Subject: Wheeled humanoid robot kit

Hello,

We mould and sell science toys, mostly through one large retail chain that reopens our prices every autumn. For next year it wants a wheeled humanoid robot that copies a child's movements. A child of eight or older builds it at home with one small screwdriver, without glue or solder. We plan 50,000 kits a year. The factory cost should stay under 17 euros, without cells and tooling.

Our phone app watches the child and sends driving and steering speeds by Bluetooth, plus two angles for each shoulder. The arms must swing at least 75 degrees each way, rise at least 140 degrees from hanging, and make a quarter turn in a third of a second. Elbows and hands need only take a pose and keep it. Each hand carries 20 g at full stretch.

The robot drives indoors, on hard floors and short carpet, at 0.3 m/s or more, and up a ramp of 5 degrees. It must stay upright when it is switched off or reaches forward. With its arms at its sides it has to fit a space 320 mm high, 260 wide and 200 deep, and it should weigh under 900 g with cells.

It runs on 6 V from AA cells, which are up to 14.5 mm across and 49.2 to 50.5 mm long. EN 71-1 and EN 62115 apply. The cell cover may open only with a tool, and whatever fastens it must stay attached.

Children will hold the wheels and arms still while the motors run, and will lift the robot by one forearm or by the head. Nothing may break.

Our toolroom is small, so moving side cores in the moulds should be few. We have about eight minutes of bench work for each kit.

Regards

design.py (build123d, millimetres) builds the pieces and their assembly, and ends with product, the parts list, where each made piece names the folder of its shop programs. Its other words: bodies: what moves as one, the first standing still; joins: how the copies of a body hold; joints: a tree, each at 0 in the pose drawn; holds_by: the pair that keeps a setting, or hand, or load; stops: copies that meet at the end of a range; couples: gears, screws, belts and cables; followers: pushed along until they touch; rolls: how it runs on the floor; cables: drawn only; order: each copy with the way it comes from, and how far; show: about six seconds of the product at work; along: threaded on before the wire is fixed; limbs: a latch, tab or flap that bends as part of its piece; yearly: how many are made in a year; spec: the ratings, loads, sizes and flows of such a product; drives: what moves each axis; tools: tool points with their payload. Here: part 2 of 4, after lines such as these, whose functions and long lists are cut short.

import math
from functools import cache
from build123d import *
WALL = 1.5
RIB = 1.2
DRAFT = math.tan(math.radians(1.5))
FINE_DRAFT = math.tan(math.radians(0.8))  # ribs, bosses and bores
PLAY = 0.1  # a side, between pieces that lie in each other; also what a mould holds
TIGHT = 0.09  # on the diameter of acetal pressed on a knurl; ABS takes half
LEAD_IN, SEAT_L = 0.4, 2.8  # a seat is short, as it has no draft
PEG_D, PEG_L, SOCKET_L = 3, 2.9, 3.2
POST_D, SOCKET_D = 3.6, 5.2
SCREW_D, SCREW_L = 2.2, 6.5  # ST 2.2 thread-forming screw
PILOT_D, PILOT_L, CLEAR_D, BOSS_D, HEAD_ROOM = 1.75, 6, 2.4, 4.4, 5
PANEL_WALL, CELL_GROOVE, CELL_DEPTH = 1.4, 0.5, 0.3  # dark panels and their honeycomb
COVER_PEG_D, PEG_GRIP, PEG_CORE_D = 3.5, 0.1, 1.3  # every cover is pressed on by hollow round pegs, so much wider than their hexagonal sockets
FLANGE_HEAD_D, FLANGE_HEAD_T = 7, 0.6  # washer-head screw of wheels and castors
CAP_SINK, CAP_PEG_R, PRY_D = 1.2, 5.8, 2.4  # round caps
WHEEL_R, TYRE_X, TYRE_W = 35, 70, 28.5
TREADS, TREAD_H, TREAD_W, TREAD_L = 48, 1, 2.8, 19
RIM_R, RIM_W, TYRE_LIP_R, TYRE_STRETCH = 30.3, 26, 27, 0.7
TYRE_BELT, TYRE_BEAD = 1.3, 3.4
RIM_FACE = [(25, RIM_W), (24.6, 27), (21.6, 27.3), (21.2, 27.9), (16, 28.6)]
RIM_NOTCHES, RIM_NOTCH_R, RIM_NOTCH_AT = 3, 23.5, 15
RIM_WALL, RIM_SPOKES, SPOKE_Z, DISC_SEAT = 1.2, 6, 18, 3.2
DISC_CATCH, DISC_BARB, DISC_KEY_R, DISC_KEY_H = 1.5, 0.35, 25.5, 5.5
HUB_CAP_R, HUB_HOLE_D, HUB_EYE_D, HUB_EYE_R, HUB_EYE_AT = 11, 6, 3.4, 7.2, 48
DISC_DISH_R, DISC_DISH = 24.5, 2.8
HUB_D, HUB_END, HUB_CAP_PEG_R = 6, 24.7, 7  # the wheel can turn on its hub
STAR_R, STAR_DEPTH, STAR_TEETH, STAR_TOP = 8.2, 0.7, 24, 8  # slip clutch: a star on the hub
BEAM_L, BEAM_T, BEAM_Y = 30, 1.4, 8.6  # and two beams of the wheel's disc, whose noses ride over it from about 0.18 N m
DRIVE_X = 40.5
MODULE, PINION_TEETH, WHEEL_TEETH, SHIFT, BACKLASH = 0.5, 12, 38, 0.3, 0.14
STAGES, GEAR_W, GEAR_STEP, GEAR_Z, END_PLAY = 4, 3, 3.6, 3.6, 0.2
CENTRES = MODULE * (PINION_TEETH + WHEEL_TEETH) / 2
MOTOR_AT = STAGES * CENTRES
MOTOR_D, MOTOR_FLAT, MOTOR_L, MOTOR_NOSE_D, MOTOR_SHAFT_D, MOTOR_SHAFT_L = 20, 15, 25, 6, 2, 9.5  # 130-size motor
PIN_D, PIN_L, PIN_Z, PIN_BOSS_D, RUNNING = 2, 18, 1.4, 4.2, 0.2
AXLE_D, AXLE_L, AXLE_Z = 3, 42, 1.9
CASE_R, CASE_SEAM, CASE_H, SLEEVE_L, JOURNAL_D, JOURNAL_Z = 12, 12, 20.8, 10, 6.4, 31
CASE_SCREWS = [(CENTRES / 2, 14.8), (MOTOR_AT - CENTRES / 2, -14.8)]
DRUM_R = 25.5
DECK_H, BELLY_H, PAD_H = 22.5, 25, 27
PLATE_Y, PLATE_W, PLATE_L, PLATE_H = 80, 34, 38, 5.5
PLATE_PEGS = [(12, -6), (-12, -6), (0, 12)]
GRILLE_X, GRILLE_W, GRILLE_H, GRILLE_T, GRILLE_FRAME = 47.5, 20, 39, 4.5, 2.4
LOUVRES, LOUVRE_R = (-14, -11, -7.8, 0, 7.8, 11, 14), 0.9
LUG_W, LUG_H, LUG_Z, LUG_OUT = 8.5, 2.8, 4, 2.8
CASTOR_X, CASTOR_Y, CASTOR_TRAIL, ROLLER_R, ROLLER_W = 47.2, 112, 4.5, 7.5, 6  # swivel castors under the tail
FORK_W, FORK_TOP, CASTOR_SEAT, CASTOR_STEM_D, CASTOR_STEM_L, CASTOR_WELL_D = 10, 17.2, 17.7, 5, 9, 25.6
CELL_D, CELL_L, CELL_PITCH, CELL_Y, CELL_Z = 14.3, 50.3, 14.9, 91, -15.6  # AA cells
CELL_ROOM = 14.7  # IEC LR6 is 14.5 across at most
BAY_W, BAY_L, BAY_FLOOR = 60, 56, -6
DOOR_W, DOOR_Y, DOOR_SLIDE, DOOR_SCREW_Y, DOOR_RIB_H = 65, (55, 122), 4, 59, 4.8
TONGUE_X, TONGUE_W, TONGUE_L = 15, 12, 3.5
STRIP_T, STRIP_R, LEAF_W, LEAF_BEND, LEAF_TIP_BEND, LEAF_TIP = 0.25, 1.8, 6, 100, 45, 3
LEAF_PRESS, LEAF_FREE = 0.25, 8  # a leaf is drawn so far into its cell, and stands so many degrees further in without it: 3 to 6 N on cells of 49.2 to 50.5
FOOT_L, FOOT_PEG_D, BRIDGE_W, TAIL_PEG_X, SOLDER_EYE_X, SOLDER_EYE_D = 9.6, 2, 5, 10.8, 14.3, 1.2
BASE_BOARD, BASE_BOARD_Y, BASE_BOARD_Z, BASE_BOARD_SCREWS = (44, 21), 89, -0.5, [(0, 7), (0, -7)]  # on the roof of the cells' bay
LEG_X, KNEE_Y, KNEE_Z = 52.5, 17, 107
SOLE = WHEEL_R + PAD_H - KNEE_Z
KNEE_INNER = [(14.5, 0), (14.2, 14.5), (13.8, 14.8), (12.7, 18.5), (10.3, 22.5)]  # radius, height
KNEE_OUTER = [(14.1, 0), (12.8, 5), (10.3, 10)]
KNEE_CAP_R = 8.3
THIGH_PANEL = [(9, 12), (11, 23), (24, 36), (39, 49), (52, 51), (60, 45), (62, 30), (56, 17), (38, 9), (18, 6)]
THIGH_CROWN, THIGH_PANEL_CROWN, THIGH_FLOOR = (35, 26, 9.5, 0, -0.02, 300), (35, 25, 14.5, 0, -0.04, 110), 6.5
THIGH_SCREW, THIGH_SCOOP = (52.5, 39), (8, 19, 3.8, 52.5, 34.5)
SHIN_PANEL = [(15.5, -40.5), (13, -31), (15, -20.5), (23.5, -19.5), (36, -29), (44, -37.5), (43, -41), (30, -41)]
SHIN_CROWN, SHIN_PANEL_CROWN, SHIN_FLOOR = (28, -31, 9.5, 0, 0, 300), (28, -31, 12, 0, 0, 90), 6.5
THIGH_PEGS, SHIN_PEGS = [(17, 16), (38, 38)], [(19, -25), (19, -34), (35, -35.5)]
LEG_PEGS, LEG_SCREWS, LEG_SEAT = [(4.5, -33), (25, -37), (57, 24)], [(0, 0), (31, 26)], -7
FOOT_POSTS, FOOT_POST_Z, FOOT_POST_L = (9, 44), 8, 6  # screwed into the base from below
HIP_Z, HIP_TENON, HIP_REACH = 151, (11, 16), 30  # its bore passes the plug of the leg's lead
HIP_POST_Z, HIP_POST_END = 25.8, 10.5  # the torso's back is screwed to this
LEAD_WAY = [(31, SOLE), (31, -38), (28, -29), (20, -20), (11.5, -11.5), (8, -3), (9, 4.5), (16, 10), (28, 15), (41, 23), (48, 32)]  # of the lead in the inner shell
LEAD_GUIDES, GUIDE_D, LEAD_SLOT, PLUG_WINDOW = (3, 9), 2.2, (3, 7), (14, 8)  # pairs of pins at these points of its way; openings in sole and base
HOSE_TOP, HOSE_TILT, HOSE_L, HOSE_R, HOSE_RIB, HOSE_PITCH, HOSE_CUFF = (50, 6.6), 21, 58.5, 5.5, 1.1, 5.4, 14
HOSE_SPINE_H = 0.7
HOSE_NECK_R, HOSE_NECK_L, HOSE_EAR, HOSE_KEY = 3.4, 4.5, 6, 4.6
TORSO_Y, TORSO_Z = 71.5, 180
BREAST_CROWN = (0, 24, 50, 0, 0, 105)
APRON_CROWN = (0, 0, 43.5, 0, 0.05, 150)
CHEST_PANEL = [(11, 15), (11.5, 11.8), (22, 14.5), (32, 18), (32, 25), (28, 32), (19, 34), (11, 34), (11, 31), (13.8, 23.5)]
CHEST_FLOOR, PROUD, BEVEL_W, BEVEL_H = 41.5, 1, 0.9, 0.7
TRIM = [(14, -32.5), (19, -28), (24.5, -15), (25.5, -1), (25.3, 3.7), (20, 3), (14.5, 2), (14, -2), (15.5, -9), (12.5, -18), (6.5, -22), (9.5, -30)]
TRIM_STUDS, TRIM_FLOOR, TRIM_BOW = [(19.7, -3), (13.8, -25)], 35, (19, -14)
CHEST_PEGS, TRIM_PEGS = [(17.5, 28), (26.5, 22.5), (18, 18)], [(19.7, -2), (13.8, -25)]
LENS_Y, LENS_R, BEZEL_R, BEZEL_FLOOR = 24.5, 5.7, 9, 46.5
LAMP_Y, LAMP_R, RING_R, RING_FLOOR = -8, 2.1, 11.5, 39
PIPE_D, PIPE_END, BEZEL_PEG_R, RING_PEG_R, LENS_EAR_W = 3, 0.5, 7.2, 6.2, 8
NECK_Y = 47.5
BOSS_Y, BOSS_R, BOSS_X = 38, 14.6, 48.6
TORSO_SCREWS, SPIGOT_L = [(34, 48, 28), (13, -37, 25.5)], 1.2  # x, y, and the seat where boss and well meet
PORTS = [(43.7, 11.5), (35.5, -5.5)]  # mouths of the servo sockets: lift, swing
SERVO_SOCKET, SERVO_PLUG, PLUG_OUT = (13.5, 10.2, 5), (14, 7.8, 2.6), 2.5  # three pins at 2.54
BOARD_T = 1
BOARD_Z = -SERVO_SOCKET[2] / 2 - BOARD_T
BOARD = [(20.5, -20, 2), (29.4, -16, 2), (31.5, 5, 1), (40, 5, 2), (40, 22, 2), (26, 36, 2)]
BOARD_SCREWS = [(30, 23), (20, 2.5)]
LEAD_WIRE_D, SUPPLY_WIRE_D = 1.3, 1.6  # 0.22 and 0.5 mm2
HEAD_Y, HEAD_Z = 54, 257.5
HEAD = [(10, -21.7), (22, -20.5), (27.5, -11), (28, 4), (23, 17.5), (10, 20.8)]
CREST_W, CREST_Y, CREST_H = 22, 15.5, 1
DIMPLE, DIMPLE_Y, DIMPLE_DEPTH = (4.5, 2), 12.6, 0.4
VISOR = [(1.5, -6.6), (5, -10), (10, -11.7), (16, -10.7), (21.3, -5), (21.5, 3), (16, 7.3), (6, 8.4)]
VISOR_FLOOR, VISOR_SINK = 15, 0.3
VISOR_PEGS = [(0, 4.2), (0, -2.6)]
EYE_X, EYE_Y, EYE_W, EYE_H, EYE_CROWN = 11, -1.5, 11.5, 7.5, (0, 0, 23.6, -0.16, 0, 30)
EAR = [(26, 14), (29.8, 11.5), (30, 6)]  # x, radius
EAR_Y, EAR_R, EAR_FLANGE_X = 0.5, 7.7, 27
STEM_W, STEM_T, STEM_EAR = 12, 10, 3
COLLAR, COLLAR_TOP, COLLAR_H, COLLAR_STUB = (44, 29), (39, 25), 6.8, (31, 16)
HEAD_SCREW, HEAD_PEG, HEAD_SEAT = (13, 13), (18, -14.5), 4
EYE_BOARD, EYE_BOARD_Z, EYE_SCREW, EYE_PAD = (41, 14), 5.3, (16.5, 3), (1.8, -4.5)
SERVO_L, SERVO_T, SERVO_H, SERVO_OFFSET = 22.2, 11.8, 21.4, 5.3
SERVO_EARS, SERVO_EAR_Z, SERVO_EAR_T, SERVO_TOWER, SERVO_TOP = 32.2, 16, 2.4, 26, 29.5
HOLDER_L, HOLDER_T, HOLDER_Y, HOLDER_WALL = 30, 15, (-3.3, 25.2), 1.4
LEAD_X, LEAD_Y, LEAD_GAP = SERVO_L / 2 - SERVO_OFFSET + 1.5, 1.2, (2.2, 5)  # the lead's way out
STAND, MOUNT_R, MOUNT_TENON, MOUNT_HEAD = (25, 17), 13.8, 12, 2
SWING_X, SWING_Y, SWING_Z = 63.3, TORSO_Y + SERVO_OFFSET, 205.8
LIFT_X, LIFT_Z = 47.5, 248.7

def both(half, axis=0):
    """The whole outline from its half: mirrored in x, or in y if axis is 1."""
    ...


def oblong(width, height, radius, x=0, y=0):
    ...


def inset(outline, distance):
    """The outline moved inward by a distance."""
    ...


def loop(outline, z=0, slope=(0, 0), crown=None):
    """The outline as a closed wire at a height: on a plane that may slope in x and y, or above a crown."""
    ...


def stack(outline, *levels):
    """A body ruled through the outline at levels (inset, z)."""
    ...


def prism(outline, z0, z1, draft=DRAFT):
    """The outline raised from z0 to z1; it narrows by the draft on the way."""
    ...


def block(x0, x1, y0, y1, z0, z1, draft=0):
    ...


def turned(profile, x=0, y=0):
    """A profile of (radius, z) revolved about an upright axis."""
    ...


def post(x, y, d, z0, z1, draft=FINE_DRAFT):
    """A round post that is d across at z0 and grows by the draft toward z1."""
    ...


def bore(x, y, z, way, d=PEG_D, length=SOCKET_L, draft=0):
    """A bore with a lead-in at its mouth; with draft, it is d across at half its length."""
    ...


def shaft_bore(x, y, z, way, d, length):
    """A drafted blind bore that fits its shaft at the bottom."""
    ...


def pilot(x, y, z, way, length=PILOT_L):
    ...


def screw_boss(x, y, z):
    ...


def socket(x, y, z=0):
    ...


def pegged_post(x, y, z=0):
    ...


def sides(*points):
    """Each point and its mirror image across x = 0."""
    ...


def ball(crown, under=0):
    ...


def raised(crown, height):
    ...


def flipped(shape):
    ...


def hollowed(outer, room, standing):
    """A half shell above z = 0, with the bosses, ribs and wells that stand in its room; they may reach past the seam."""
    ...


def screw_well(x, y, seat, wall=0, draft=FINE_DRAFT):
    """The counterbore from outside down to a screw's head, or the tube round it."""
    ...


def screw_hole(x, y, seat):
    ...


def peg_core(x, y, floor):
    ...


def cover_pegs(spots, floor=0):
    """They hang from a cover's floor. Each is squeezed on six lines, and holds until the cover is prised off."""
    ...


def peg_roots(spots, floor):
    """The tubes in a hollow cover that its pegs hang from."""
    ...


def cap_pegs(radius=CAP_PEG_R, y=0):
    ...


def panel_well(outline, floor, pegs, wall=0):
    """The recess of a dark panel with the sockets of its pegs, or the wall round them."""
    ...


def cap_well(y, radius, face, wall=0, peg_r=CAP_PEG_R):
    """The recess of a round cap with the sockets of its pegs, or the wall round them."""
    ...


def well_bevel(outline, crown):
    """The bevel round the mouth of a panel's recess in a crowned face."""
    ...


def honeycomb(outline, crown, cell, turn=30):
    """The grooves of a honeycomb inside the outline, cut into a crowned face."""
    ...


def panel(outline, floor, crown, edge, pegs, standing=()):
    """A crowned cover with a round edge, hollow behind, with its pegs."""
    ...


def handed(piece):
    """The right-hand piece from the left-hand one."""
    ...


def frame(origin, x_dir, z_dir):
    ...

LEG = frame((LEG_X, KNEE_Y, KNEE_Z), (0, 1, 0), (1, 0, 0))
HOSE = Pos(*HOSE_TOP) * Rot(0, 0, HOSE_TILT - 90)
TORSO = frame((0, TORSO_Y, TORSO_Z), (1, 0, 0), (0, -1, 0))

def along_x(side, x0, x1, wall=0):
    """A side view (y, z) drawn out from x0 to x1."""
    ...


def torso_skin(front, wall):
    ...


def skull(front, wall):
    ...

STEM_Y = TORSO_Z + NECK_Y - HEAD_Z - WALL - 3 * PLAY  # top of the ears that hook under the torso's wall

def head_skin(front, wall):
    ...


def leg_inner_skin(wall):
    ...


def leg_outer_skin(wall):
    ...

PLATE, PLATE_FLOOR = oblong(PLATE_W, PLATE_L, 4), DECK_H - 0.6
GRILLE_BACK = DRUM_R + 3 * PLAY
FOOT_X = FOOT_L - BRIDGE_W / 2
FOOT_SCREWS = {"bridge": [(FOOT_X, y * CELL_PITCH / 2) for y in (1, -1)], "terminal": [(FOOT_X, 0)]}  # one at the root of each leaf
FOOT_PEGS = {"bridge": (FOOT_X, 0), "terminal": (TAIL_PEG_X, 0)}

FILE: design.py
def make_battery_door():
    with BuildPart() as part:
        with BuildSketch():
            with Locations((0, sum(DOOR_Y) / 2 - CELL_Y)):
                RectangleRounded(DOOR_W, DOOR_Y[1] - DOOR_Y[0], 2)
        extrude(amount=WALL)
        end = DOOR_Y[1] - CELL_Y
        for x, _ in sides((TONGUE_X, 0)):
            add(Plane.YZ * prism([(end - WALL, WALL, 0), (end + TONGUE_L, WALL, 0), (end + TONGUE_L, WALL + 0.9, 0), (end + 1, 2 * WALL, 0), (end - WALL, 2 * WALL, 0)], x - TONGUE_W / 2, x + TONGUE_W / 2, 0))
        with BuildSketch(Plane.XY.offset(WALL)):  # ribs that keep the cells in their saddles
            with GridLocations(1, 18, 1, 2):
                Rectangle(BAY_W - 3, RIB)
        extrude(amount=BELLY_H - WALL + CELL_Z - CELL_ROOM / 2 - PLAY)
        length = BAY_L - DOOR_SLIDE - 1  # deep ribs between the cells carry them from screw to tongues
        add([prism(oblong(RIB, length, 0, k * CELL_PITCH, DOOR_SLIDE / 2), WALL, WALL + DOOR_RIB_H, FINE_DRAFT) for k in (-1, 0, 1)])
        with BuildSketch():
            with Locations((0, DOOR_SCREW_Y - CELL_Y)):
                Circle(CLEAR_D / 2)
        extrude(amount=WALL, mode=Mode.SUBTRACT)
    return part.part


def leaf_run():
    """Of a contact's leaf: x of its first bend's centre, and the straight length up to the crest that bears on the cell."""
    lean, outer = math.radians(LEAF_BEND - 90), STRIP_R + STRIP_T
    straight = (BAY_FLOOR - CELL_Z - outer - (STRIP_R + outer) * math.sin(lean)) / math.cos(lean)
    crest = -STRIP_R * math.cos(lean) + straight * math.sin(lean) + outer * (1 - math.cos(lean))
    return (BAY_L - CELL_L) / 2 + LEAF_PRESS - crest, straight


def leaf(y):
    """The sprung leaf of a contact, from the edge of its foot round to its lead-in."""
    x, straight = leaf_run()
    with BuildSketch() as side:
        with BuildLine():
            root = JernArc((x, STRIP_T / 2), (-1, 0), STRIP_R + STRIP_T / 2, -LEAF_BEND)
            arm = Line(root @ 1, root @ 1 + (root % 1) * straight)
            crest = JernArc(arm @ 1, arm % 1, STRIP_R + STRIP_T / 2, LEAF_TIP_BEND)
            Line(crest @ 1, crest @ 1 + (crest % 1) * LEAF_TIP)
        trace(line_width=STRIP_T)
    return Solid.extrude(Pos(0, y + LEAF_W / 2) * (Plane.XZ * side.sketch.face()), (0, -LEAF_W, 0))


def contact_foot(kind):
    """The flat foot of a contact, with its holes."""
    x = leaf_run()[0]
    with BuildSketch() as foot:
        if kind == "bridge":
            with Locations(*[((x + FOOT_L) / 2, y * CELL_PITCH / 2) for y in (1, -1)]):
                Rectangle(FOOT_L - x, LEAF_W)
            with Locations((FOOT_X, 0)):
                Rectangle(BRIDGE_W, CELL_PITCH)
        else:
            with Locations(((x + SOLDER_EYE_X + 2) / 2, 0)):
                Rectangle(SOLDER_EYE_X + 2 - x, LEAF_W)
            with Locations((SOLDER_EYE_X, 0)):
                Circle(SOLDER_EYE_D / 2, mode=Mode.SUBTRACT)
        with Locations(FOOT_PEGS[kind]):
            Circle(FOOT_PEG_D / 2, mode=Mode.SUBTRACT)
        with Locations(*FOOT_SCREWS[kind]):
            Circle(CLEAR_D / 2, mode=Mode.SUBTRACT)
    return foot.sketch


def make_bridge_contact():
    foot, leaves = contact_foot("bridge"), [leaf(y * CELL_PITCH / 2) for y in (1, -1)]
    with BuildPart() as part:
        extrude(foot, STRIP_T)
        add(leaves)
    return part.part


def make_end_contact():
    foot, spring = contact_foot("terminal"), leaf(0)
    with BuildPart() as part:
        extrude(foot, STRIP_T)
        add(spring)
    return part.part


def make_deck_plate():
    crown = (0, 0, PLATE_H, 0, 0, 180)
    with BuildPart() as part:
        add(panel(PLATE, 0, crown, 0.8, PLATE_PEGS), clean=False)
        add(honeycomb(inset(PLATE, 2), crown, 8), clean=False, mode=Mode.SUBTRACT)
    return part.part


def round_drum(radius, reach=GRILLE_W):
    return Plane.YZ * post(0, 0, 2 * radius, -reach, reach, 0)


def make_grille():
    outline, back = oblong(GRILLE_W, GRILLE_H, 5), GRILLE_BACK
    with BuildPart() as part:
        add(prism(outline, 16.5, DRUM_R + GRILLE_T + 1, FINE_DRAFT))
        add(round_drum(DRUM_R + GRILLE_T), mode=Mode.INTERSECT)
        chamfer(part.faces().filter_by(GeomType.CYLINDER).sort_by(SortBy.AREA)[-1].edges(), 0.6)
        louvres = [prism(oblong(GRILLE_W, 2 * LOUVRE_R, 0, 0, y), math.sqrt(back ** 2 - y ** 2), math.sqrt((back + 3) ** 2 - y ** 2), 0.12) for y in LOUVRES]
        add((prism(inset(outline, GRILLE_FRAME), 15, 35, -DRAFT) - round_drum(back + WALL)).cut(*louvres), mode=Mode.SUBTRACT)
        add(round_drum(back), mode=Mode.SUBTRACT)
        add(block(-LUG_W / 2, LUG_W / 2, -1, 1, back + 0.5, DRUM_R))  # bears on the base
        add((prism(oblong(LUG_W + 2 * RIB, 2 * LOUVRES[-3], 0), back - 2, 35) & round_drum(back + 2.5)) - round_drum(back + 1))  # frame of the slots
        for y in (LUG_Z, -LUG_Z):  # pressed on a lug of each base half
            add(stack(oblong(LUG_W - TIGHT, LUG_H - TIGHT / 2, 0, 0, y), (-LEAD_IN, back - 1), (0, back + 0.2), (0, 35)), mode=Mode.SUBTRACT)
    return part.part


def make_roller():
    half, hub, rim = ROLLER_W / 2, 2.4, ROLLER_R - 2
    with BuildPart() as part:
        with BuildSketch(Plane.XZ):
            with BuildLine():
                ThreePointArc((ROLLER_R - 0.7, -half + 0.4), (ROLLER_R, 0), (ROLLER_R - 0.7, half - 0.4))
                flank = [(ROLLER_R - 0.7, half - 0.4), (rim + 0.1, half - 0.4), (rim, 0.8), (hub + 0.1, 0.8), (hub, half), ((PIN_D + RUNNING) / 2, half)]
                Polyline(*both(flank, 1))
            make_face()
        revolve(axis=Axis.Z)
    return part.part


FORK_BRIDGE = FORK_TOP - WALL


def roller_pin_hole(reach=FORK_W):
    return Plane.YZ * post(CASTOR_TRAIL, ROLLER_R, PIN_D, -reach, reach, 0)


def make_castor_fork():
    eye, collar_d, top = 3, CASTOR_STEM_D + 2, CASTOR_SEAT + CASTOR_STEM_L
    front, rear = -collar_d / 2 - 0.3, CASTOR_TRAIL + eye
    cheek = [(front, FORK_TOP, 0), (front + 0.1, FORK_BRIDGE - 1.5, 2), (CASTOR_TRAIL - eye + 0.6, ROLLER_R - eye, eye), (rear - 0.2, ROLLER_R - eye, 2.5), (rear, FORK_TOP, 0)]
    with BuildPart() as part:
        add(along_x(cheek, -FORK_W, FORK_W) & block(-FORK_W / 2, FORK_W / 2, -20, 20, FORK_TOP, 0, FINE_DRAFT))
        add(block(-ROLLER_W / 2 - PLAY, ROLLER_W / 2 + PLAY, -20, 20, FORK_BRIDGE, 0, -FINE_DRAFT), mode=Mode.SUBTRACT)
        add([post(0, 0, collar_d, CASTOR_SEAT, FORK_TOP, 0), post(0, 0, CASTOR_STEM_D, CASTOR_SEAT, top, -FINE_DRAFT)])
        add([pilot(0, 0, top, -1, top - FORK_TOP), roller_pin_hole()], mode=Mode.SUBTRACT)
    return part.part


def make_base_board():
    with BuildPart() as part:
        with BuildSketch():
            RectangleRounded(*BASE_BOARD, 2)
        extrude(amount=BOARD_T)
        with Locations(*[(x, y, BOARD_T) for x, y in BASE_BOARD_SCREWS]):
            Hole(CLEAR_D / 2)
    return part.part


# ---- Wheel drives
def toothed(teeth, shift, turn=0):
    """The face of an involute spur gear, 20 degrees, with round roots and a tooth on x if it isn't turned."""
    pitch_r, alpha = MODULE * teeth / 2, math.radians(20)
    base_r, root_r, tip_r = pitch_r * math.cos(alpha), pitch_r - MODULE * (1.25 - shift), pitch_r + MODULE * (1 + shift - 0.05)

    def half_angle(r):
        phi = math.acos(base_r / max(r, base_r))
        return (MODULE * (math.pi / 2 + 2 * shift * math.tan(alpha)) - BACKLASH / 2) / (2 * pitch_r) + math.tan(alpha) - alpha - math.tan(phi) + phi

    def point(r, tooth, side):
        angle = math.radians(turn) + 2 * math.pi * tooth / teeth + side * half_angle(r)
        return r * math.cos(angle), r * math.sin(angle)

    flank, edges = (base_r, (base_r + tip_r) / 2, tip_r), []
    for k in range(teeth):
        edges += [Edge.make_three_point_arc(*[point(r, k, side) for r in flank]) for side in (-1, 1)]
        edges += [Edge.make_line(point(tip_r, k, -1), point(tip_r, k, 1)), Edge.make_three_point_arc(point(base_r, k, 1), point(root_r, k + 0.5, 0), point(base_r, k + 1, -1))]
    return Face(Wire(edges))


PINION_TURN = 180 / PINION_TEETH


def make_motor_pinion():
    with BuildPart() as part:
        extrude(toothed(PINION_TEETH, SHIFT, PINION_TURN), GEAR_W + 0.2, dir=(0, 0, 1))
        add(bore(0, 0, 0, 1, MOTOR_SHAFT_D - TIGHT, GEAR_STEP), mode=Mode.SUBTRACT)
    return part.part


def make_cluster_gear():
    with BuildPart() as part:
        extrude(toothed(WHEEL_TEETH, -SHIFT), GEAR_W, dir=(0, 0, 1))
        extrude(Pos(0, 0, GEAR_W) * toothed(PINION_TEETH, SHIFT, PINION_TURN), GEAR_STEP + END_PLAY, dir=(0, 0, 1))
        add(bore(0, 0, 0, 1, PIN_D + RUNNING, 2 * GEAR_STEP), mode=Mode.SUBTRACT)
    return part.part


def stage_z(k):
    return GEAR_Z + k * GEAR_STEP

def make_axle_gear():
    length = CASE_H - WALL - END_PLAY - stage_z(STAGES - 1)
    with BuildPart() as part:
        extrude(toothed(WHEEL_TEETH, -SHIFT), GEAR_W + END_PLAY, dir=(0, 0, 1))
        add(post(0, 0, JOURNAL_D, length, GEAR_W))
        add(bore(0, 0, 0, 1, AXLE_D - TIGHT, length), mode=Mode.SUBTRACT)
    return part.part


def make_axle():
    with BuildPart() as part:
        Cylinder(AXLE_D / 2, AXLE_L, align=(Align.CENTER, Align.CENTER, Align.MIN))
        chamfer(part.edges().filter_by(GeomType.CIRCLE), LEAD_IN)
    return part.part


def case_outline():
    return oblong(MOTOR_AT + 2 * CASE_R, 2 * CASE_R, CASE_R - 0.3, MOTOR_AT / 2)


def case_ear(x, y, z0, z1):
    return prism(oblong(5, 6.4, 2.2, x, y - math.copysign(0.7, y)), z0, z1, FINE_DRAFT)


def motor_can(grow, z0, z1, draft=0):
    """130-size motor: round with two flats."""
    return post(0, 0, MOTOR_D + 2 * grow, z0, z1, -draft) & block(-MOTOR_FLAT / 2 - grow, MOTOR_FLAT / 2 + grow, -20, 20, z0, z1, draft)


def pin_x(k):
    return MOTOR_AT - (k + 1) * CENTRES


def make_gear_case():
    with BuildPart() as part:
        add([prism(case_outline(), CASE_SEAM, 0), *[case_ear(x, y, CASE_SEAM, CASE_SEAM - PILOT_L - RIB) for x, y in CASE_SCREWS]])
        add(prism(inset(case_outline(), RIB), CASE_SEAM, WALL), mode=Mode.SUBTRACT)
        add(Pos(MOTOR_AT, 0) * (motor_can(1.5, 0, -SLEEVE_L, FINE_DRAFT) - motor_can(PLAY, 0, -SLEEVE_L, -FINE_DRAFT)))
        add([post(pin_x(k), 0, PIN_BOSS_D, stage_z(k) - END_PLAY, WALL, DRAFT) for k in range(STAGES - 1)])
        add(post(0, 0, JOURNAL_D - 0.6, stage_z(STAGES - 2) - 2 * END_PLAY, WALL, DRAFT))
        add([shaft_bore(pin_x(k), 0, stage_z(k) - END_PLAY, -1, PIN_D, stage_z(k) - END_PLAY - PIN_Z + PLAY) for k in range(STAGES - 1)], mode=Mode.SUBTRACT)
        add(shaft_bore(0, 0, stage_z(STAGES - 2) - 2 * END_PLAY, -1, AXLE_D + RUNNING, stage_z(STAGES - 2) - AXLE_Z), mode=Mode.SUBTRACT)
        add([bore(MOTOR_AT, 0, 0, 1, MOTOR_NOSE_D + PLAY, WALL), *[pilot(x, y, CASE_SEAM, -1) for x, y in CASE_SCREWS]], mode=Mode.SUBTRACT)
    return part.part


def make_gear_lid():
    with BuildPart() as part:
        add([prism(case_outline(), CASE_SEAM, CASE_H), *[case_ear(x, y, CASE_SEAM, CASE_SEAM + WALL) for x, y in CASE_SCREWS], post(0, 0, JOURNAL_D - 0.2, JOURNAL_Z, CASE_H, DRAFT)])
        add(prism(inset(case_outline(), RIB), CASE_SEAM, CASE_H - WALL), mode=Mode.SUBTRACT)
        for k in range(STAGES - 1):
            face = stage_z(k + 1) + GEAR_W + 2 * END_PLAY
            add(post(pin_x(k), 0, PIN_BOSS_D, face, CASE_H - WALL, DRAFT))
            add(shaft_bore(pin_x(k), 0, face, 1, PIN_D, PIN_Z + PIN_L + PLAY - face), mode=Mode.SUBTRACT)
        add(post(0, 0, AXLE_D + 2 * RUNNING, JOURNAL_Z - SEAT_L, CASE_H - WALL, DRAFT), mode=Mode.SUBTRACT)  # the axle bears, greased, only at the journal's end
        add([bore(0, 0, JOURNAL_Z - SEAT_L, 1, AXLE_D + RUNNING, SEAT_L), *[screw_hole(x, y, CASE_SEAM + WALL) for x, y in CASE_SCREWS]], mode=Mode.SUBTRACT)
    return part.part


# ---- Wheels
def make_tyre():
    bore_r, crown_r, middle = RIM_R - TYRE_STRETCH, WHEEL_R - TREAD_H, TYRE_W / 2
    with BuildPart() as part:
        with BuildSketch(Plane.XZ):
            with BuildLine():
                FilletPolyline((RIM_R + 0.8, 0), (crown_r - 0.3, 2.6), (crown_r, middle), radius=3)
                FilletPolyline((crown_r, middle), (crown_r - 0.3, TYRE_W - 2.2), (RIM_R + 0.6, TYRE_W), radius=3)
                Polyline((RIM_R + 0.6, TYRE_W), (TYRE_LIP_R + 0.3, TYRE_W), (TYRE_LIP_R, RIM_W), (bore_r - RIM_W * FINE_DRAFT, RIM_W), (bore_r - (RIM_W - 1.5) * FINE_DRAFT, RIM_W - 1.5),
                         (crown_r - TYRE_BELT - 0.2, RIM_W - 3.2), (crown_r - TYRE_BELT, middle), (crown_r - TYRE_BELT - 0.2, TYRE_BEAD + 2), (bore_r - TYRE_BEAD * FINE_DRAFT, TYRE_BEAD), (bore_r, 0), (RIM_R + 0.8, 0))
            make_face()
        revolve(axis=Axis.Z)
        lozenge = [(x * width / 2, middle + y, 0) for x, width, y in ((1, TREAD_W, -TREAD_L / 2), (1, TREAD_W + 0.3, 0), (1, TREAD_W, TREAD_L / 2))]
        tread = frame((0, 0, 0), (0, 1, 0), (1, 0, 0)) * stack(both(lozenge), (-0.1, crown_r - 0.6), (0.5, WHEEL_R + 0.2))
        tread &= turned([(0, 0), (WHEEL_R - 0.2, 0), (WHEEL_R, middle), (WHEEL_R - 0.2, TYRE_W), (0, TYRE_W)]).rotate(Axis.Z, 180)
        with PolarLocations(0, TREADS):
            add(tread)
    return part.part


HUB_Z = DRIVE_X + JOURNAL_Z + END_PLAY - TYRE_X  # a knock on the wheel goes from here into the gear lid's journal


def make_wheel_hub():
    axle_end, web = DRIVE_X + AXLE_Z + AXLE_L - TYRE_X, STAR_TOP - WALL
    star = [(*tuple(Vector(STAR_R - STAR_DEPTH * (k % 2 == 0), 0).rotate(Axis.Z, 180 * k / STAR_TEETH))[:2], 0) for k in range(2 * STAR_TEETH)]
    with BuildPart() as part:
        add(prism(star, DISC_DISH, STAR_TOP, 0))
        add(turned([(0, 0), (STAR_R + 1, 0), (STAR_R + 1, STAR_TOP - 2), (STAR_R - 1, STAR_TOP), (0, STAR_TOP)]), mode=Mode.INTERSECT)  # lead-in for the noses
        add(post(0, 0, 2 * (STAR_R - STAR_DEPTH - RIB), web, 0, DRAFT), mode=Mode.SUBTRACT)
        add([post(0, 0, HUB_D, HUB_Z, web), post(0, 0, HUB_D, STAR_TOP, HUB_END, -FINE_DRAFT)])
        chamfer(part.faces().sort_by(Axis.Z)[-1].edges(), 0.3)
        add(post(0, 0, AXLE_D + PLAY / 5, HUB_Z, STAR_TOP, -FINE_DRAFT * 0.7), mode=Mode.SUBTRACT)  # leads the axle to its seat
        add([bore(0, 0, HUB_Z, 1, AXLE_D - TIGHT, axle_end - HUB_Z), pilot(0, 0, HUB_END, -1, HUB_END - axle_end - RIB)], mode=Mode.SUBTRACT)
    return part.part


def make_rim():
    face, inner_r, lip = RIM_FACE[-1][1], RIM_R - RIM_WALL, RIM_R - RIM_WALL - PLAY - DISC_BARB
    foot, seat, head_d = STAR_TOP + END_PLAY, HUB_END - END_PLAY, FLANGE_HEAD_D + 0.6
    outer = turned([(0, 0), (RIM_R, 0), (RIM_R - RIM_W * FINE_DRAFT, RIM_W), *RIM_FACE, (0, face)])
    room = turned([(0, 0), (lip + 0.3, 0), (lip, LEAD_IN), (lip, DISC_CATCH - 0.2), (inner_r, DISC_CATCH), (inner_r - 0.1, DISC_SEAT + 0.1), (inner_r - 0.45, RIM_W - RIM_WALL), (19.5, RIM_W - RIM_WALL + 0.2), (RIM_FACE[-1][0], face - WALL), (0, face - WALL)])
    spokes = [Rot(0, 0, 360 * k / RIM_SPOKES) * prism(oblong(RIM_R - 2, 0.95, 0, RIM_R / 2 + 0.5), SPOKE_Z, 30, -FINE_DRAFT) for k in range(RIM_SPOKES)]
    seats = [Rot(0, 0, 360 * k / RIM_SPOKES) * prism(oblong(2, 0.95, 0, inner_r - 0.6), DISC_SEAT, 30, -FINE_DRAFT) for k in range(RIM_SPOKES)]
    keys = [prism(oblong(3, 0.95, 0, x), DISC_SEAT, 30, -FINE_DRAFT) for x, _ in sides((DISC_KEY_R + 1.5, 0))]  # the disc drives the rim by these
    sleeve = [post(0, 0, HUB_D + 2 * RIB, foot, face, FINE_DRAFT * 0.7), post(0, 0, head_d + 2 * RIB, seat - RIB, face)]
    with BuildPart() as part:
        add(hollowed(outer, room, [*cap_well(0, HUB_CAP_R, face, WALL, HUB_CAP_PEG_R), *sleeve, *spokes, *seats, *keys]))
        add([*cap_well(0, HUB_CAP_R, face, 0, HUB_CAP_PEG_R), post(0, 0, head_d, seat, face)], mode=Mode.SUBTRACT)
        add(bore(0, 0, foot, 1, HUB_D + 1.5 * PLAY - FINE_DRAFT * (seat - foot), seat - foot, FINE_DRAFT), mode=Mode.SUBTRACT)
        with BuildSketch(Plane.XY.offset(RIM_W + 0.2)):  # scallops in the raised ring, each with a stud
            with PolarLocations(RIM_NOTCH_R, RIM_NOTCHES, RIM_NOTCH_AT):
                Circle(3.2)
                Circle(1.2, mode=Mode.SUBTRACT)
        extrude(amount=3, mode=Mode.SUBTRACT)
    return part.part


def beams_inside():
    """The opening between the beams of the clutch, with the nose of each in a notch of the star."""
    valley, crest = STAR_R - STAR_DEPTH, Vector(0, STAR_R).rotate(Axis.Z, -180 / STAR_TEETH)
    half = (BEAM_Y - valley) * crest.X / (crest.Y - valley)
    return both([(BEAM_L / 2, BEAM_Y, 0.5), (half, BEAM_Y, 0), (0, valley, 0.3), (-half, BEAM_Y, 0), (-BEAM_L / 2, BEAM_Y, 0.5)], 1)


def make_wheel_disc():
    barb, dish_r = RIM_R - RIM_WALL - PLAY, DISC_DISH_R - 1.6
    r = barb - DISC_BARB - PLAY
    with BuildPart() as part:
        with BuildSketch(Plane.XZ):
            Polygon((0, DISC_DISH), (dish_r, DISC_DISH), (DISC_DISH_R, 0), (r, 0), (r, DISC_CATCH - 0.15), (barb, DISC_CATCH + 0.05), (barb, DISC_CATCH + 0.4), (r - 0.1, DISC_SEAT), (r - 1, DISC_SEAT),
                    (r - 1.1, RIB), (DISC_DISH_R + 0.7, RIB), (dish_r + 0.7, DISC_DISH + RIB), (0, DISC_DISH + RIB), align=None)
        revolve(axis=Axis.Z)
        add(prism(oblong(BEAM_L, 2 * (BEAM_Y + BEAM_T + WALL), 0.5), DISC_DISH, DISC_DISH + RIB, 0), mode=Mode.SUBTRACT)  # frees the beams
        add(prism(oblong(BEAM_L + 2 * BEAM_T, 2 * (BEAM_Y + BEAM_T), 0.5), DISC_DISH, STAR_TOP, FINE_DRAFT))
        add(prism(beams_inside(), DISC_DISH, STAR_TOP, -FINE_DRAFT * 0.7), mode=Mode.SUBTRACT)
        add([prism(oblong(2.2, RIB, 0, x, way * (RIB + PLAY)), RIB, DISC_KEY_H, FINE_DRAFT) for x, _ in sides((DISC_KEY_R + 1, 0)) for way in (1, -1)])  # forks round the rim's keys
    return part.part


def cap(radius, rim, crown, peg_r=CAP_PEG_R):
    """A round cap, crowned above its rim, on two pegs; z = 0 is the floor of its recess."""
    hollow = peg_r - POST_D / 2
    with BuildPart() as part:
        with BuildSketch(Plane.XZ):
            with BuildLine():
                RadiusArc((0, rim + crown), (radius - 0.5, rim), ((radius - 0.5) ** 2 + crown ** 2) / (2 * crown))
                Polyline((radius - 0.5, rim), (radius, rim - 0.5), (radius, 0), (hollow, 0), (hollow - 1, rim + crown - WALL - 0.1), (0, rim + crown - WALL - 0.1), (0, rim + crown))
            make_face()
        revolve(axis=Axis.Z)
        add(cover_pegs(cap_pegs(peg_r)))
    return part.part


def pry_notch(radius):
    """At the back of a cap that hides a screw."""
    return post(radius + 0.2, 0, PRY_D, 0, 4, 0)


def make_hub_cap():
    with BuildPart() as part:
        add(cap(HUB_CAP_R, 1.6, 0.9, HUB_CAP_PEG_R))
        with BuildSketch():
            Circle(HUB_HOLE_D / 2 - 0.05)
            with PolarLocations(HUB_EYE_R, 2, -HUB_EYE_AT, 4 * HUB_EYE_AT):
                Circle(HUB_EYE_D / 2)
        extrude(amount=4, mode=Mode.SUBTRACT)
    return part.part


# ---- Legs
def hose_hole():
    key = block(-HOSE_NECK_L, 1, -HOSE_KEY - PLAY, HOSE_KEY + PLAY, -RIB - PLAY, RIB + PLAY)
    return HOSE * (Plane.YZ * post(0, 0, 2 * (HOSE_NECK_R + PLAY), 1, -HOSE_NECK_L - WALL, 0) + key)


def leg_outer_wells(wall=0):
    x, y = THIGH_SCREW
    panel_screw = post(x, y, PILOT_D + 1.65 * wall, THIGH_FLOOR - PILOT_L - wall * 0.75, THIGH_FLOOR) if wall else pilot(x, y, THIGH_FLOOR, -1)
    return [*panel_well(THIGH_PANEL, THIGH_FLOOR, THIGH_PEGS, wall), panel_screw, *panel_well(SHIN_PANEL, SHIN_FLOOR, SHIN_PEGS, wall),
            *cap_well(0, KNEE_CAP_R, KNEE_OUTER[-1][1], wall), *[screw_well(x, y, LEG_SEAT + WALL, wall) for x, y in LEG_SCREWS]]


@cache
def make_left_leg_outer():
    with BuildPart() as part:
        add(hollowed(leg_outer_skin(0), leg_outer_skin(WALL), [*leg_outer_wells(WALL), *[pegged_post(x, y) for x, y in LEG_PEGS]]), clean=False)
        add(HOSE * prism(oblong(3, 2 * HOSE_NECK_R, 0.8, -2.9), HOSE_NECK_R - 1, HOSE_NECK_R + PLAY + RIB), clean=False)  # keeps the wall over the hose's neck
        add([*leg_outer_wells(), *[screw_hole(x, y, LEG_SEAT + WALL) for x, y in LEG_SCREWS], hose_hole()], clean=False, mode=Mode.SUBTRACT)
    return part.part


def hip_tenon(grow, z0, z1):
    return prism(inset(oblong(*HIP_TENON, 2.5, TORSO_Y - KNEE_Y, HIP_Z - KNEE_Z), -grow), z0, z1, FINE_DRAFT)


def leg_inner_wells(wall=0):
    return cap_well(0, KNEE_CAP_R, KNEE_INNER[-1][1], wall)


def foot_posts():
    """Under the sole, each with the place of its screw."""
    return [frame((x, SOLE - FOOT_POST_L, FOOT_POST_Z), (1, 0, 0), (0, 1, 0)) for x in FOOT_POSTS]


HIP_POST = frame((TORSO_Y - KNEE_Y + HIP_POST_END, HIP_Z - KNEE_Z, HIP_POST_Z), (0, 0, 1), (-1, 0, 0))


def screw_post(length):
    """A post with a lead-in at its end, z = 0."""
    r = BOSS_D / 2
    return turned([(0, 0), (r - 0.3, 0), (r, 0.3), (r + FINE_DRAFT * length, length), (0, length)])


def lead_slot():
    x, (width, depth) = LEAD_WAY[0][0], LEAD_SLOT
    return block(x - width / 2, x + width / 2, SOLE - 1, SOLE + WALL + 1, 0, depth, FINE_DRAFT)


def lead_guides():
    """Pairs of pins that keep the lead on its way while the outer shell goes on."""
    way, pins = [Vector(p) for p in LEAD_WAY], []
    for k in LEAD_GUIDES:
        aside = (way[k + 1] - way[k - 1]).normalized().rotate(Axis.Z, 90) * (GUIDE_D + LEAD_WIRE_D + 0.6) / 2
        pins += [post(p.X, p.Y, GUIDE_D, 0, 30) for p in (way[k] + aside, way[k] - aside)]
    return pins


@cache
def make_left_leg_inner():
    standing = [*leg_inner_wells(WALL), *[screw_boss(x, y, -LEG_SEAT) for x, y in LEG_SCREWS], *[socket(x, y) for x, y in LEG_PEGS], *lead_guides(),
                *[prism(oblong(RIB, 9, 0, x, SOLE + 4.6), 1, 30, -FINE_DRAFT) for x in FOOT_POSTS]]  # ribs over the posts
    with BuildPart() as inside:
        add(hollowed(leg_inner_skin(0), leg_inner_skin(WALL), standing), clean=False)
        add([hip_tenon(0, 16, HIP_REACH), *[place * screw_post(FOOT_POST_L + 1) for place in foot_posts()]], clean=False)
        add(HIP_POST * screw_post(HIP_POST_END - HIP_TENON[0] / 2 + 1), clean=False)
        add([*leg_inner_wells(), hip_tenon(-1.4, 15, HIP_REACH + 1), hose_hole(), lead_slot()], clean=False, mode=Mode.SUBTRACT)
        add([place * pilot(0, 0, 0, 1, SCREW_L - WALL + 0.6) for place in (*foot_posts(), HIP_POST)], clean=False, mode=Mode.SUBTRACT)
    with BuildPart() as part:
        add(flipped(inside.part), clean=False)
    return part.part


def make_right_leg_outer():
    return handed(make_left_leg_outer())


def make_right_leg_inner():
    return handed(make_left_leg_inner())


def make_knee_cap():
    with BuildPart() as part:
        add(cap(KNEE_CAP_R, 1.5, 1.7))
        add(pry_notch(KNEE_CAP_R), mode=Mode.SUBTRACT)
    return part.part


def thigh_scoop(wall=0):
    return prism(inset(oblong(*THIGH_SCOOP), -wall), THIGH_FLOOR + (0 if wall else WALL), 30, -DRAFT)


@cache
def make_left_thigh_panel():
    field = [(x - max(x - 42, 0) * 0.6, y) for x, y in inset(THIGH_PANEL, 3)]
    with BuildPart() as part:
        add(panel(THIGH_PANEL, THIGH_FLOOR, THIGH_PANEL_CROWN, 2, THIGH_PEGS, [thigh_scoop(RIB)]), clean=False)
        add([honeycomb(field, THIGH_PANEL_CROWN, 7.5), thigh_scoop(), screw_hole(*THIGH_SCREW, THIGH_FLOOR + WALL)], clean=False, mode=Mode.SUBTRACT)
    return part.part


def make_right_thigh_panel():
    return handed(make_left_thigh_panel())


@cache
def make_left_shin_panel():
    with BuildPart() as part:
        add(panel(SHIN_PANEL, SHIN_FLOOR, SHIN_PANEL_CROWN, 1, SHIN_PEGS), clean=False)
        add(honeycomb(inset(SHIN_PANEL, 1.5), SHIN_PANEL_CROWN, 7), clean=False, mode=Mode.SUBTRACT)
    return part.part


def make_right_shin_panel():
    return handed(make_left_shin_panel())


def hose_bore():
    return [(-HOSE_NECK_L, HOSE_NECK_R - 1.2), (1.2, HOSE_NECK_R - 1.1), (3.4, HOSE_R - 2), (HOSE_L, HOSE_R - 1.4)]


def make_hose():
    ribs = int((HOSE_L - HOSE_CUFF) / HOSE_PITCH)
    with BuildPart() as part:
        with BuildSketch():
            with BuildLine():
                for k in range(ribs):
                    x = 1.5 + k * HOSE_PITCH
                    ThreePointArc((x, HOSE_R), (x + HOSE_PITCH * 0.3, HOSE_R + HOSE_RIB), (x + HOSE_PITCH * 0.6, HOSE_R))
                    Line((x + HOSE_PITCH * 0.6, HOSE_R), (x + HOSE_PITCH, HOSE_R))
                cuff = 1.5 + ribs * HOSE_PITCH
                Polyline((cuff, HOSE_R), (cuff + 0.5, HOSE_R + 0.5), (HOSE_L, HOSE_R + 0.5), *hose_bore()[::-1], (-HOSE_NECK_L, HOSE_NECK_R), (0, HOSE_NECK_R), (0.2, HOSE_R), (1.5, HOSE_R))
            make_face()
        revolve(axis=Axis.X)
        for turn in range(0, 360, 90):  # spines from rib to rib
            add(Rot(turn, 0, 0) * block(1.5 + HOSE_PITCH * 0.3, cuff - HOSE_PITCH * 0.7, -RIB / 2, RIB / 2, HOSE_R - 0.3, HOSE_R + HOSE_SPINE_H))
        root, end = HOSE_NECK_R - 0.6, -HOSE_NECK_L
        with BuildSketch():  # ears that lie inside the thigh, and keys that lie in its wall
            Polygon((end, root), (0.5, root), (0.5, HOSE_KEY), (end + 1.8, HOSE_KEY), (end + 1.8, HOSE_EAR), (end, HOSE_EAR), align=None)
            mirror(about=Plane.XZ)
        extrude(amount=RIB, both=True)
    return part.part


# ---- Torso
def torso_front_wells(wall=0):
    panels = [(CHEST_PANEL, CHEST_FLOOR, CHEST_PEGS), (TRIM, TRIM_FLOOR, TRIM_PEGS)]
    wells = [shape for outline, floor, pegs in panels for left in panel_well(outline, floor, pegs, wall) for shape in (left, left.mirror(Plane.YZ))]
    return [*wells, *cap_well(LENS_Y, BEZEL_R, BEZEL_FLOOR + CAP_SINK, wall, BEZEL_PEG_R), *cap_well(LAMP_Y, RING_R, RING_FLOOR + CAP_SINK, wall, RING_PEG_R)]


def torso_notches():
    """Half openings along the seam: shoulder tenons, hip tenons and servo sockets."""
    notches = [block(BOSS_X - 3, BOSS_X + 1, BOSS_Y - MOUNT_TENON / 2 - PLAY, BOSS_Y + MOUNT_TENON / 2 + PLAY, 0, MOUNT_TENON / 2 + PLAY, FINE_DRAFT),
               TORSO.inverse() * LEG * flipped(hip_tenon(PLAY, 14, HIP_REACH + 1)),
               *[block(x - 6, x + 2, y - SERVO_SOCKET[1] / 2 - 2 * PLAY, y + SERVO_SOCKET[1] / 2 + 2 * PLAY, 0, SERVO_SOCKET[2] / 2 + 2 * PLAY) for x, y in PORTS]]
    return [shape for left in notches for shape in (left, left.mirror(Plane.YZ))]


NECK_Z = TORSO_Y - HEAD_Y


def stem_slot():
    return block(-STEM_W / 2 - 4 * PLAY, STEM_W / 2 + 4 * PLAY, NECK_Y - 3, NECK_Y + 1, 0, NECK_Z + STEM_T / 2 + PLAY, FINE_DRAFT)


def make_torso_front():
    with BuildPart() as part:
        add(hollowed(torso_skin(True, 0), torso_skin(True, WALL), [*torso_front_wells(WALL), *[screw_boss(x, y, seat) for x, y, seat in sides(*TORSO_SCREWS)]]), clean=False)
        pipe_holes = [post(0, y, PIPE_D + 1.6, floor - WALL, floor, 0) for y, floor in ((LENS_Y, BEZEL_FLOOR), (LAMP_Y, RING_FLOOR))]
        add([*torso_front_wells(), *torso_notches(), stem_slot(), *pipe_holes], clean=False, mode=Mode.SUBTRACT)
        for bevel in (well_bevel(CHEST_PANEL, BREAST_CROWN), well_bevel(TRIM, APRON_CROWN)):
            add([bevel, bevel.mirror(Plane.YZ)], clean=False, mode=Mode.SUBTRACT)
    return part.part


HIP_SCREW = (LEG_X - HIP_POST_Z, HIP_Z - TORSO_Z)


def torso_back_wells(wall=0):
    wells = [*[screw_well(-x, y, WALL - seat, wall) for x, y, seat in TORSO_SCREWS], screw_well(*HIP_SCREW, HIP_POST_END + WALL, wall)]
    return [*wells, *[well.mirror(Plane.YZ) for well in wells]]


def make_torso_back():
    tongue = prism(oblong(STEM_W - 0.6, WALL, 0, 0, NECK_Y - 1), STEM_T / 2 + PLAY - NECK_Z, 20, -FINE_DRAFT)  # closes the slot behind the head's stem
    hip_ribs = [prism(oblong(14, RIB, 0, x, y), 0, 20, -FINE_DRAFT) for x, y in sides(*[(LEG_X - HIP_REACH + 7.5, HIP_Z - TORSO_Z + way * (HIP_TENON[1] / 2 + 0.9)) for way in (1, -1)])]
    hip_ribs += [post(x, y, HEAD_ROOM + 2.3, HIP_POST_END - 2, 20) for x, y in sides(HIP_SCREW)]  # sockets of the hips' posts
    ties = [prism(oblong(14, RIB, 0, x + math.copysign(7, x), y - 1), 0, 20, -FINE_DRAFT) for x, y, _ in sides(TORSO_SCREWS[0])]  # from the upper screws to the shoulders
    ties.append(prism(oblong(2 * TORSO_SCREWS[1][0] - HEAD_ROOM - 1.6, RIB, 0, 0, TORSO_SCREWS[1][1] + 0.8), -TORSO_SCREWS[1][2] / 2, 20, -FINE_DRAFT * 0.7))  # between the lower screws
    spigots = [post(x, y, HEAD_ROOM + 2.4, -seat, -seat - SPIGOT_L, -FINE_DRAFT) - post(x, y, BOSS_D + 2 * PLAY, -seat, -seat - SPIGOT_L, DRAFT) for x, y, seat in sides(*TORSO_SCREWS)]
    with BuildPart() as back:
        add(hollowed(torso_skin(False, 0), torso_skin(False, WALL), [*torso_back_wells(WALL), tongue, *hip_ribs, *ties, *[screw_boss(x, y, -BOARD_Z) for x, y in sides(*BOARD_SCREWS)]]), clean=False)
        add([*torso_back_wells(), *[screw_hole(x, y, WALL - seat) for x, y, seat in sides(*TORSO_SCREWS)], *torso_notches()], clean=False, mode=Mode.SUBTRACT)
        add([screw_hole(x, y, HIP_POST_END + WALL) + bore(x, y, HIP_POST_END - 2, 1, BOSS_D + 2 * PLAY, 2) for x, y in sides(HIP_SCREW)], clean=False, mode=Mode.SUBTRACT)
        add(spigots, clean=False)  # these locate the front by its bosses
    with BuildPart() as part:
        add(flipped(back.part), clean=False)
    return part.part


@cache
def make_left_chest_panel():
    crown = raised(BREAST_CROWN, PROUD)
    with BuildPart() as part:
        add(panel(CHEST_PANEL, CHEST_FLOOR, crown, 0.8, CHEST_PEGS), clean=False)
        add(honeycomb(inset(CHEST_PANEL, 1.4), crown, 7), clean=False, mode=Mode.SUBTRACT)
    return part.part


def make_right_chest_panel():
    return handed(make_left_chest_panel())


@cache
def make_left_belly_trim():
    crown = raised(APRON_CROWN, PROUD)
    with BuildSketch() as relief:  # two studs joined by three ribs
        for offset_x in (-1.5, 0, 1.5):
            SlotArc(Edge.make_three_point_arc(*[(x + offset_x, y) for x, y in (TRIM_STUDS[0], TRIM_BOW, TRIM_STUDS[1])]), 0.8)
        for spot, radius in zip(TRIM_STUDS, (3.2, 4)):
            with Locations(spot):
                Circle(radius)
    with BuildPart() as part:
        add(panel(TRIM, TRIM_FLOOR, crown, 0.8, TRIM_PEGS), clean=False)
        add((Solid.extrude(relief.sketch.face(), (0, 0, 60)) & ball(crown, -0.4)) - ball(crown, 0.5), clean=False)
    return part.part


def make_right_belly_trim():
    return handed(make_left_belly_trim())


def light_pipe(floor):
    """From the lamp on the main board up to z = 0."""
    return [(0, PIPE_END - floor), (PIPE_D / 2, PIPE_END - floor), (PIPE_D / 2 + (floor - PIPE_END) * FINE_DRAFT, 0)]


def make_lens_bezel():
    r, hole = BEZEL_R, LENS_R + PLAY
    with BuildPart() as part:
        with BuildSketch(Plane.XZ):
            Polygon((hole, 0), (r, 0), (r - 0.1, 3.9), (r - 1, 5.2), (LENS_R + 0.6, 5.2), (hole + 0.05, 4.4), (hole, RIB + PLAY), align=None)
        revolve(axis=Axis.Z)
        with BuildSketch():  # pockets for the ears of the lens
            Circle(LENS_R + 1.3)
            Rectangle(2 * r, LENS_EAR_W + 4 * PLAY, mode=Mode.INTERSECT)
        extrude(amount=RIB + PLAY, mode=Mode.SUBTRACT)
        add(cover_pegs(cap_pegs(BEZEL_PEG_R)))
        add(post(0, 0, 2 * hole, RIB + PLAY, -SOCKET_L), mode=Mode.SUBTRACT)  # the pegs pass the lens
    return part.part


def make_chest_lens():
    with BuildPart() as part:
        with BuildSketch(Plane.XZ):
            with BuildLine():
                pipe = light_pipe(BEZEL_FLOOR)
                Polyline((0, 5.6), *pipe, (pipe[-1][0] + 0.1, 2.6), (LENS_R - 1.6, 2.2), (LENS_R - 1.5, 0), (LENS_R, 0), (LENS_R - 0.1, 3.8))
                RadiusArc((0, 5.6), (LENS_R - 0.1, 3.8), 9.6)
            make_face()
        revolve(axis=Axis.Z)
        with BuildSketch():  # two ears, which the bezel holds down
            Circle(LENS_R + 1.1)
            Circle(LENS_R - 1, mode=Mode.SUBTRACT)
            Rectangle(2 * BEZEL_R, LENS_EAR_W, mode=Mode.INTERSECT)
        extrude(amount=RIB)
    return part.part


def make_lamp_ring():
    r, hole, pegs = RING_R, LAMP_R + PLAY, cap_pegs(RING_PEG_R)
    with BuildPart() as part:
        with BuildSketch(Plane.XZ):
            Polygon((r - 2, 0), (r, 0), (r - 0.1, 4.2), (8.6, 5.8), (7.9, 5.8), (7.7, 8), (6.8, 8.9), (4, 8.9), (3.7, 6.2), (hole + 0.07, 6), (hole, RIB + PLAY),
                    (hole + 1.2, RIB + PLAY), (hole + 1.3, 4.6), (6.4, 5.4), (7.6, 4.4), (r - 2.1, 3.1), align=None)
        revolve(axis=Axis.Z)
        add([post(x, y, COVER_PEG_D, 0, 5.6, DRAFT) - peg_core(x, y, 0) for x, y in pegs])
        add(cover_pegs(pegs))
    return part.part


def make_lamp_lens():
    with BuildPart() as part:
        with BuildSketch(Plane.XZ):
            with BuildLine():
                Polyline((0, 8), *light_pipe(RING_FLOOR), (LAMP_R + 1.4, 0), (LAMP_R + 1.4, RIB), (LAMP_R, RIB), (LAMP_R - 0.08, 7))
                RadiusArc((0, 8), (LAMP_R - 0.08, 7), 2.6)
            make_face()
        revolve(axis=Axis.Z)
    return part.part

def make_main_board():
    with BuildPart() as part:
        extrude(Face(loop(both(BOARD))), BOARD_T, dir=(0, 0, 1))
        with Locations(*[(x, y, BOARD_T) for x, y in sides(*BOARD_SCREWS)]):
            Hole(CLEAR_D / 2)
    return part.part


# ---- Head
def head_outside(front):
    """The skin with the crest on the crown and the ears of the stem."""
    crest = skull(front, -CREST_H) & prism(oblong(CREST_W, 20, 2, 0, CREST_Y + 10), 0, 30, 2 * DRAFT)
    return head_skin(front, 0).fuse(crest, block(-STEM_W / 2 - STEM_EAR, STEM_W / 2 + STEM_EAR, STEM_Y - WALL, STEM_Y, 0, STEM_T / 2 - 1, FINE_DRAFT))


def ear_ribs():
    return [prism(oblong(RIB, 8, 0, x, y), EAR_R - 2.5, 16, -FINE_DRAFT) for x, y in sides((EAR_FLANGE_X - PLAY - RIB / 2, EAR_Y))]


def head_notches():
    ear = Plane.YZ * post(EAR_Y, 0, 2 * (EAR_R + PLAY), EAR_FLANGE_X + 0.5, 35, 0)
    return [ear, ear.mirror(Plane.YZ), Plane.XZ * post(0, 0, 4, -STEM_Y, 5 - STEM_Y, 0)]


def head_front_wells(wall=0):
    return panel_well(both(VISOR), VISOR_FLOOR, VISOR_PEGS, wall)


def make_head_front():
    standing = [*head_front_wells(WALL), *ear_ribs(), *[pegged_post(x, y) for x, y in sides(HEAD_PEG)],
                *[screw_boss(x, y, HEAD_SEAT) for x, y in sides(HEAD_SCREW)], *[screw_boss(x, y, EYE_BOARD_Z + BOARD_T) for x, y in sides(EYE_SCREW)]]
    with BuildPart() as part:
        add(hollowed(head_outside(True), head_skin(True, WALL), standing), clean=False)
        lamps = [post(x, y, 5, VISOR_FLOOR - WALL, VISOR_FLOOR, 0) for x, y in sides((EYE_X, EYE_Y))]
        add([*head_front_wells(), *head_notches(), *lamps], clean=False, mode=Mode.SUBTRACT)
        add(prism(oblong(*DIMPLE, 0.8, 0, DIMPLE_Y), 10, 30, -FINE_DRAFT) - skull(True, DIMPLE_DEPTH), clean=False, mode=Mode.SUBTRACT)  # on the forehead
    return part.part


def head_back_wells(wall=0):
    return [screw_well(x, y, WALL - HEAD_SEAT, wall, DRAFT) for x, y in sides(HEAD_SCREW)]


def make_head_back():
    with BuildPart() as back:
        add(hollowed(head_outside(False), head_skin(False, WALL), [*head_back_wells(WALL), *ear_ribs(), *[socket(x, y) for x, y in sides(HEAD_PEG)]]), clean=False)
        add([*head_back_wells(), *[screw_hole(x, y, WALL - HEAD_SEAT) for x, y in sides(HEAD_SCREW)], *head_notches()], clean=False, mode=Mode.SUBTRACT)
    with BuildPart() as part:
        add(flipped(back.part), clean=False)
    return part.part


def eye(grow, z0, z1, x=0, y=0, draft=DRAFT):
    w, h = EYE_W / 2 + grow, EYE_H / 2 + grow
    return prism([(x + w * math.cos(a) / math.cos(math.pi / 8) ** 2 * 0.93, y + h * math.sin(a) / math.cos(math.pi / 8) ** 2 * 0.93) for a in (k * math.pi / 4 for k in range(8))], z0, z1, draft)


def make_visor():
    outline, eyes, flange = both(VISOR), sides((EYE_X, EYE_Y)), VISOR_FLOOR + RIB + PLAY
    room = prism(inset(outline, RIB), VISOR_FLOOR, 30) & skull(True, VISOR_SINK + PANEL_WALL)
    standing = [*[eye(RIB + PLAY, flange, 30, x, y, -FINE_DRAFT) for x, y in eyes], *peg_roots(VISOR_PEGS, VISOR_FLOOR)]
    with BuildPart() as part:
        add(prism(outline, VISOR_FLOOR, 30) & skull(True, VISOR_SINK), clean=False)
        add(room.cut(*standing), clean=False, mode=Mode.SUBTRACT)
        add([eye(PLAY, flange, 30, x, y, -FINE_DRAFT) for x, y in eyes], clean=False, mode=Mode.SUBTRACT)
        add(cover_pegs(VISOR_PEGS, VISOR_FLOOR), clean=False)
    return part.part


def make_eye_lens():
    crown = raised(EYE_CROWN, -VISOR_FLOOR)
    with BuildPart() as part:
        add([eye(0.9, 0, RIB), eye(0, RIB, 12) & ball(crown)])
        add(eye(-RIB, 0, 12) & ball(crown, PANEL_WALL), mode=Mode.SUBTRACT)
    return part.part


def make_ear_disc():
    top = EAR[-1][0] - EAR_FLANGE_X + 0.6
    with BuildPart() as part:
        with BuildSketch(Plane.XZ):
            Polygon((EAR_R - 1.4, 0), (EAR_R + 1.2, 0), (EAR_R + 1.2, 1.1), (EAR_R, 1.1), (EAR_R - 0.05, top - 1.2), (EAR_R - 1.3, top - 0.2), (0, top), (0, top - 1.4), (EAR_R - 1.5, top - 1.8), align=None)
        revolve(axis=Axis.Z)
    return part.part


def collar(wall):
    sections = [loop(inset(oblong(*size, 3.5), wall), z) for size, z in ((COLLAR, 0), (COLLAR, 1), (COLLAR_TOP, COLLAR_H - wall))]
    return Solid.make_loft(sections, ruled=True)


COLLAR_STUB_H = HEAD_Z + HEAD[0][1] - TORSO_Z - NECK_Y - PLAY


def make_neck():
    with BuildPart() as part:
        add([collar(0), prism(oblong(*COLLAR_STUB, 4), COLLAR_H, COLLAR_STUB_H)])
        add(collar(WALL), mode=Mode.SUBTRACT)
        with BuildSketch():  # the head's stem passes with its ears
            Rectangle(STEM_W + 2 * STEM_EAR + 4 * PLAY, STEM_T + 2 * PLAY)
        extrude(amount=COLLAR_STUB_H, mode=Mode.SUBTRACT)
    return part.part


def make_eye_board():
    with BuildPart() as part:
        extrude(Face(loop(oblong(*EYE_BOARD, 2))), BOARD_T, dir=(0, 0, 1))
        with Locations(*[(x, y, BOARD_T) for x, y in sides(EYE_SCREW)]):
            Hole(CLEAR_D / 2)
    return part.part


# ---- Servo holders
HOLDER_X = (-SERVO_OFFSET - HOLDER_L / 2, -SERVO_OFFSET + HOLDER_L / 2)
HOLDER_ROOM = SERVO_T / 2 + PLAY
MOUNT_Y = TORSO_Z + BOSS_Y - SWING_Z
HORN_Y = SWING_X - LIFT_X


def holder_outline():
    return oblong(HOLDER_L, HOLDER_Y[1] - HOLDER_Y[0], 0.8, -SERVO_OFFSET, sum(HOLDER_Y) / 2)


def tower_hole(x, d):
    return Plane.XZ * post(x, 0, d, -SERVO_H, -SERVO_TOP, 0)


def holder_notches():
    """Half openings along the seam: for the servo's ears, its tower and its lead."""
    return [block(HOLDER_X[0] - 1, HOLDER_X[1] + 1, SERVO_EAR_Z - 2 * PLAY, SERVO_EAR_Z + SERVO_EAR_T + 2 * PLAY, 0, HOLDER_ROOM, FINE_DRAFT), tower_hole(0, SERVO_T - PLAY), tower_hole(-SERVO_T / 2, 5.4),
            block(LEAD_X, HOLDER_X[1] + 1, LEAD_Y - LEAD_GAP[0] / 2, LEAD_Y + LEAD_GAP[0] / 2, 0, LEAD_GAP[1] / 2)]
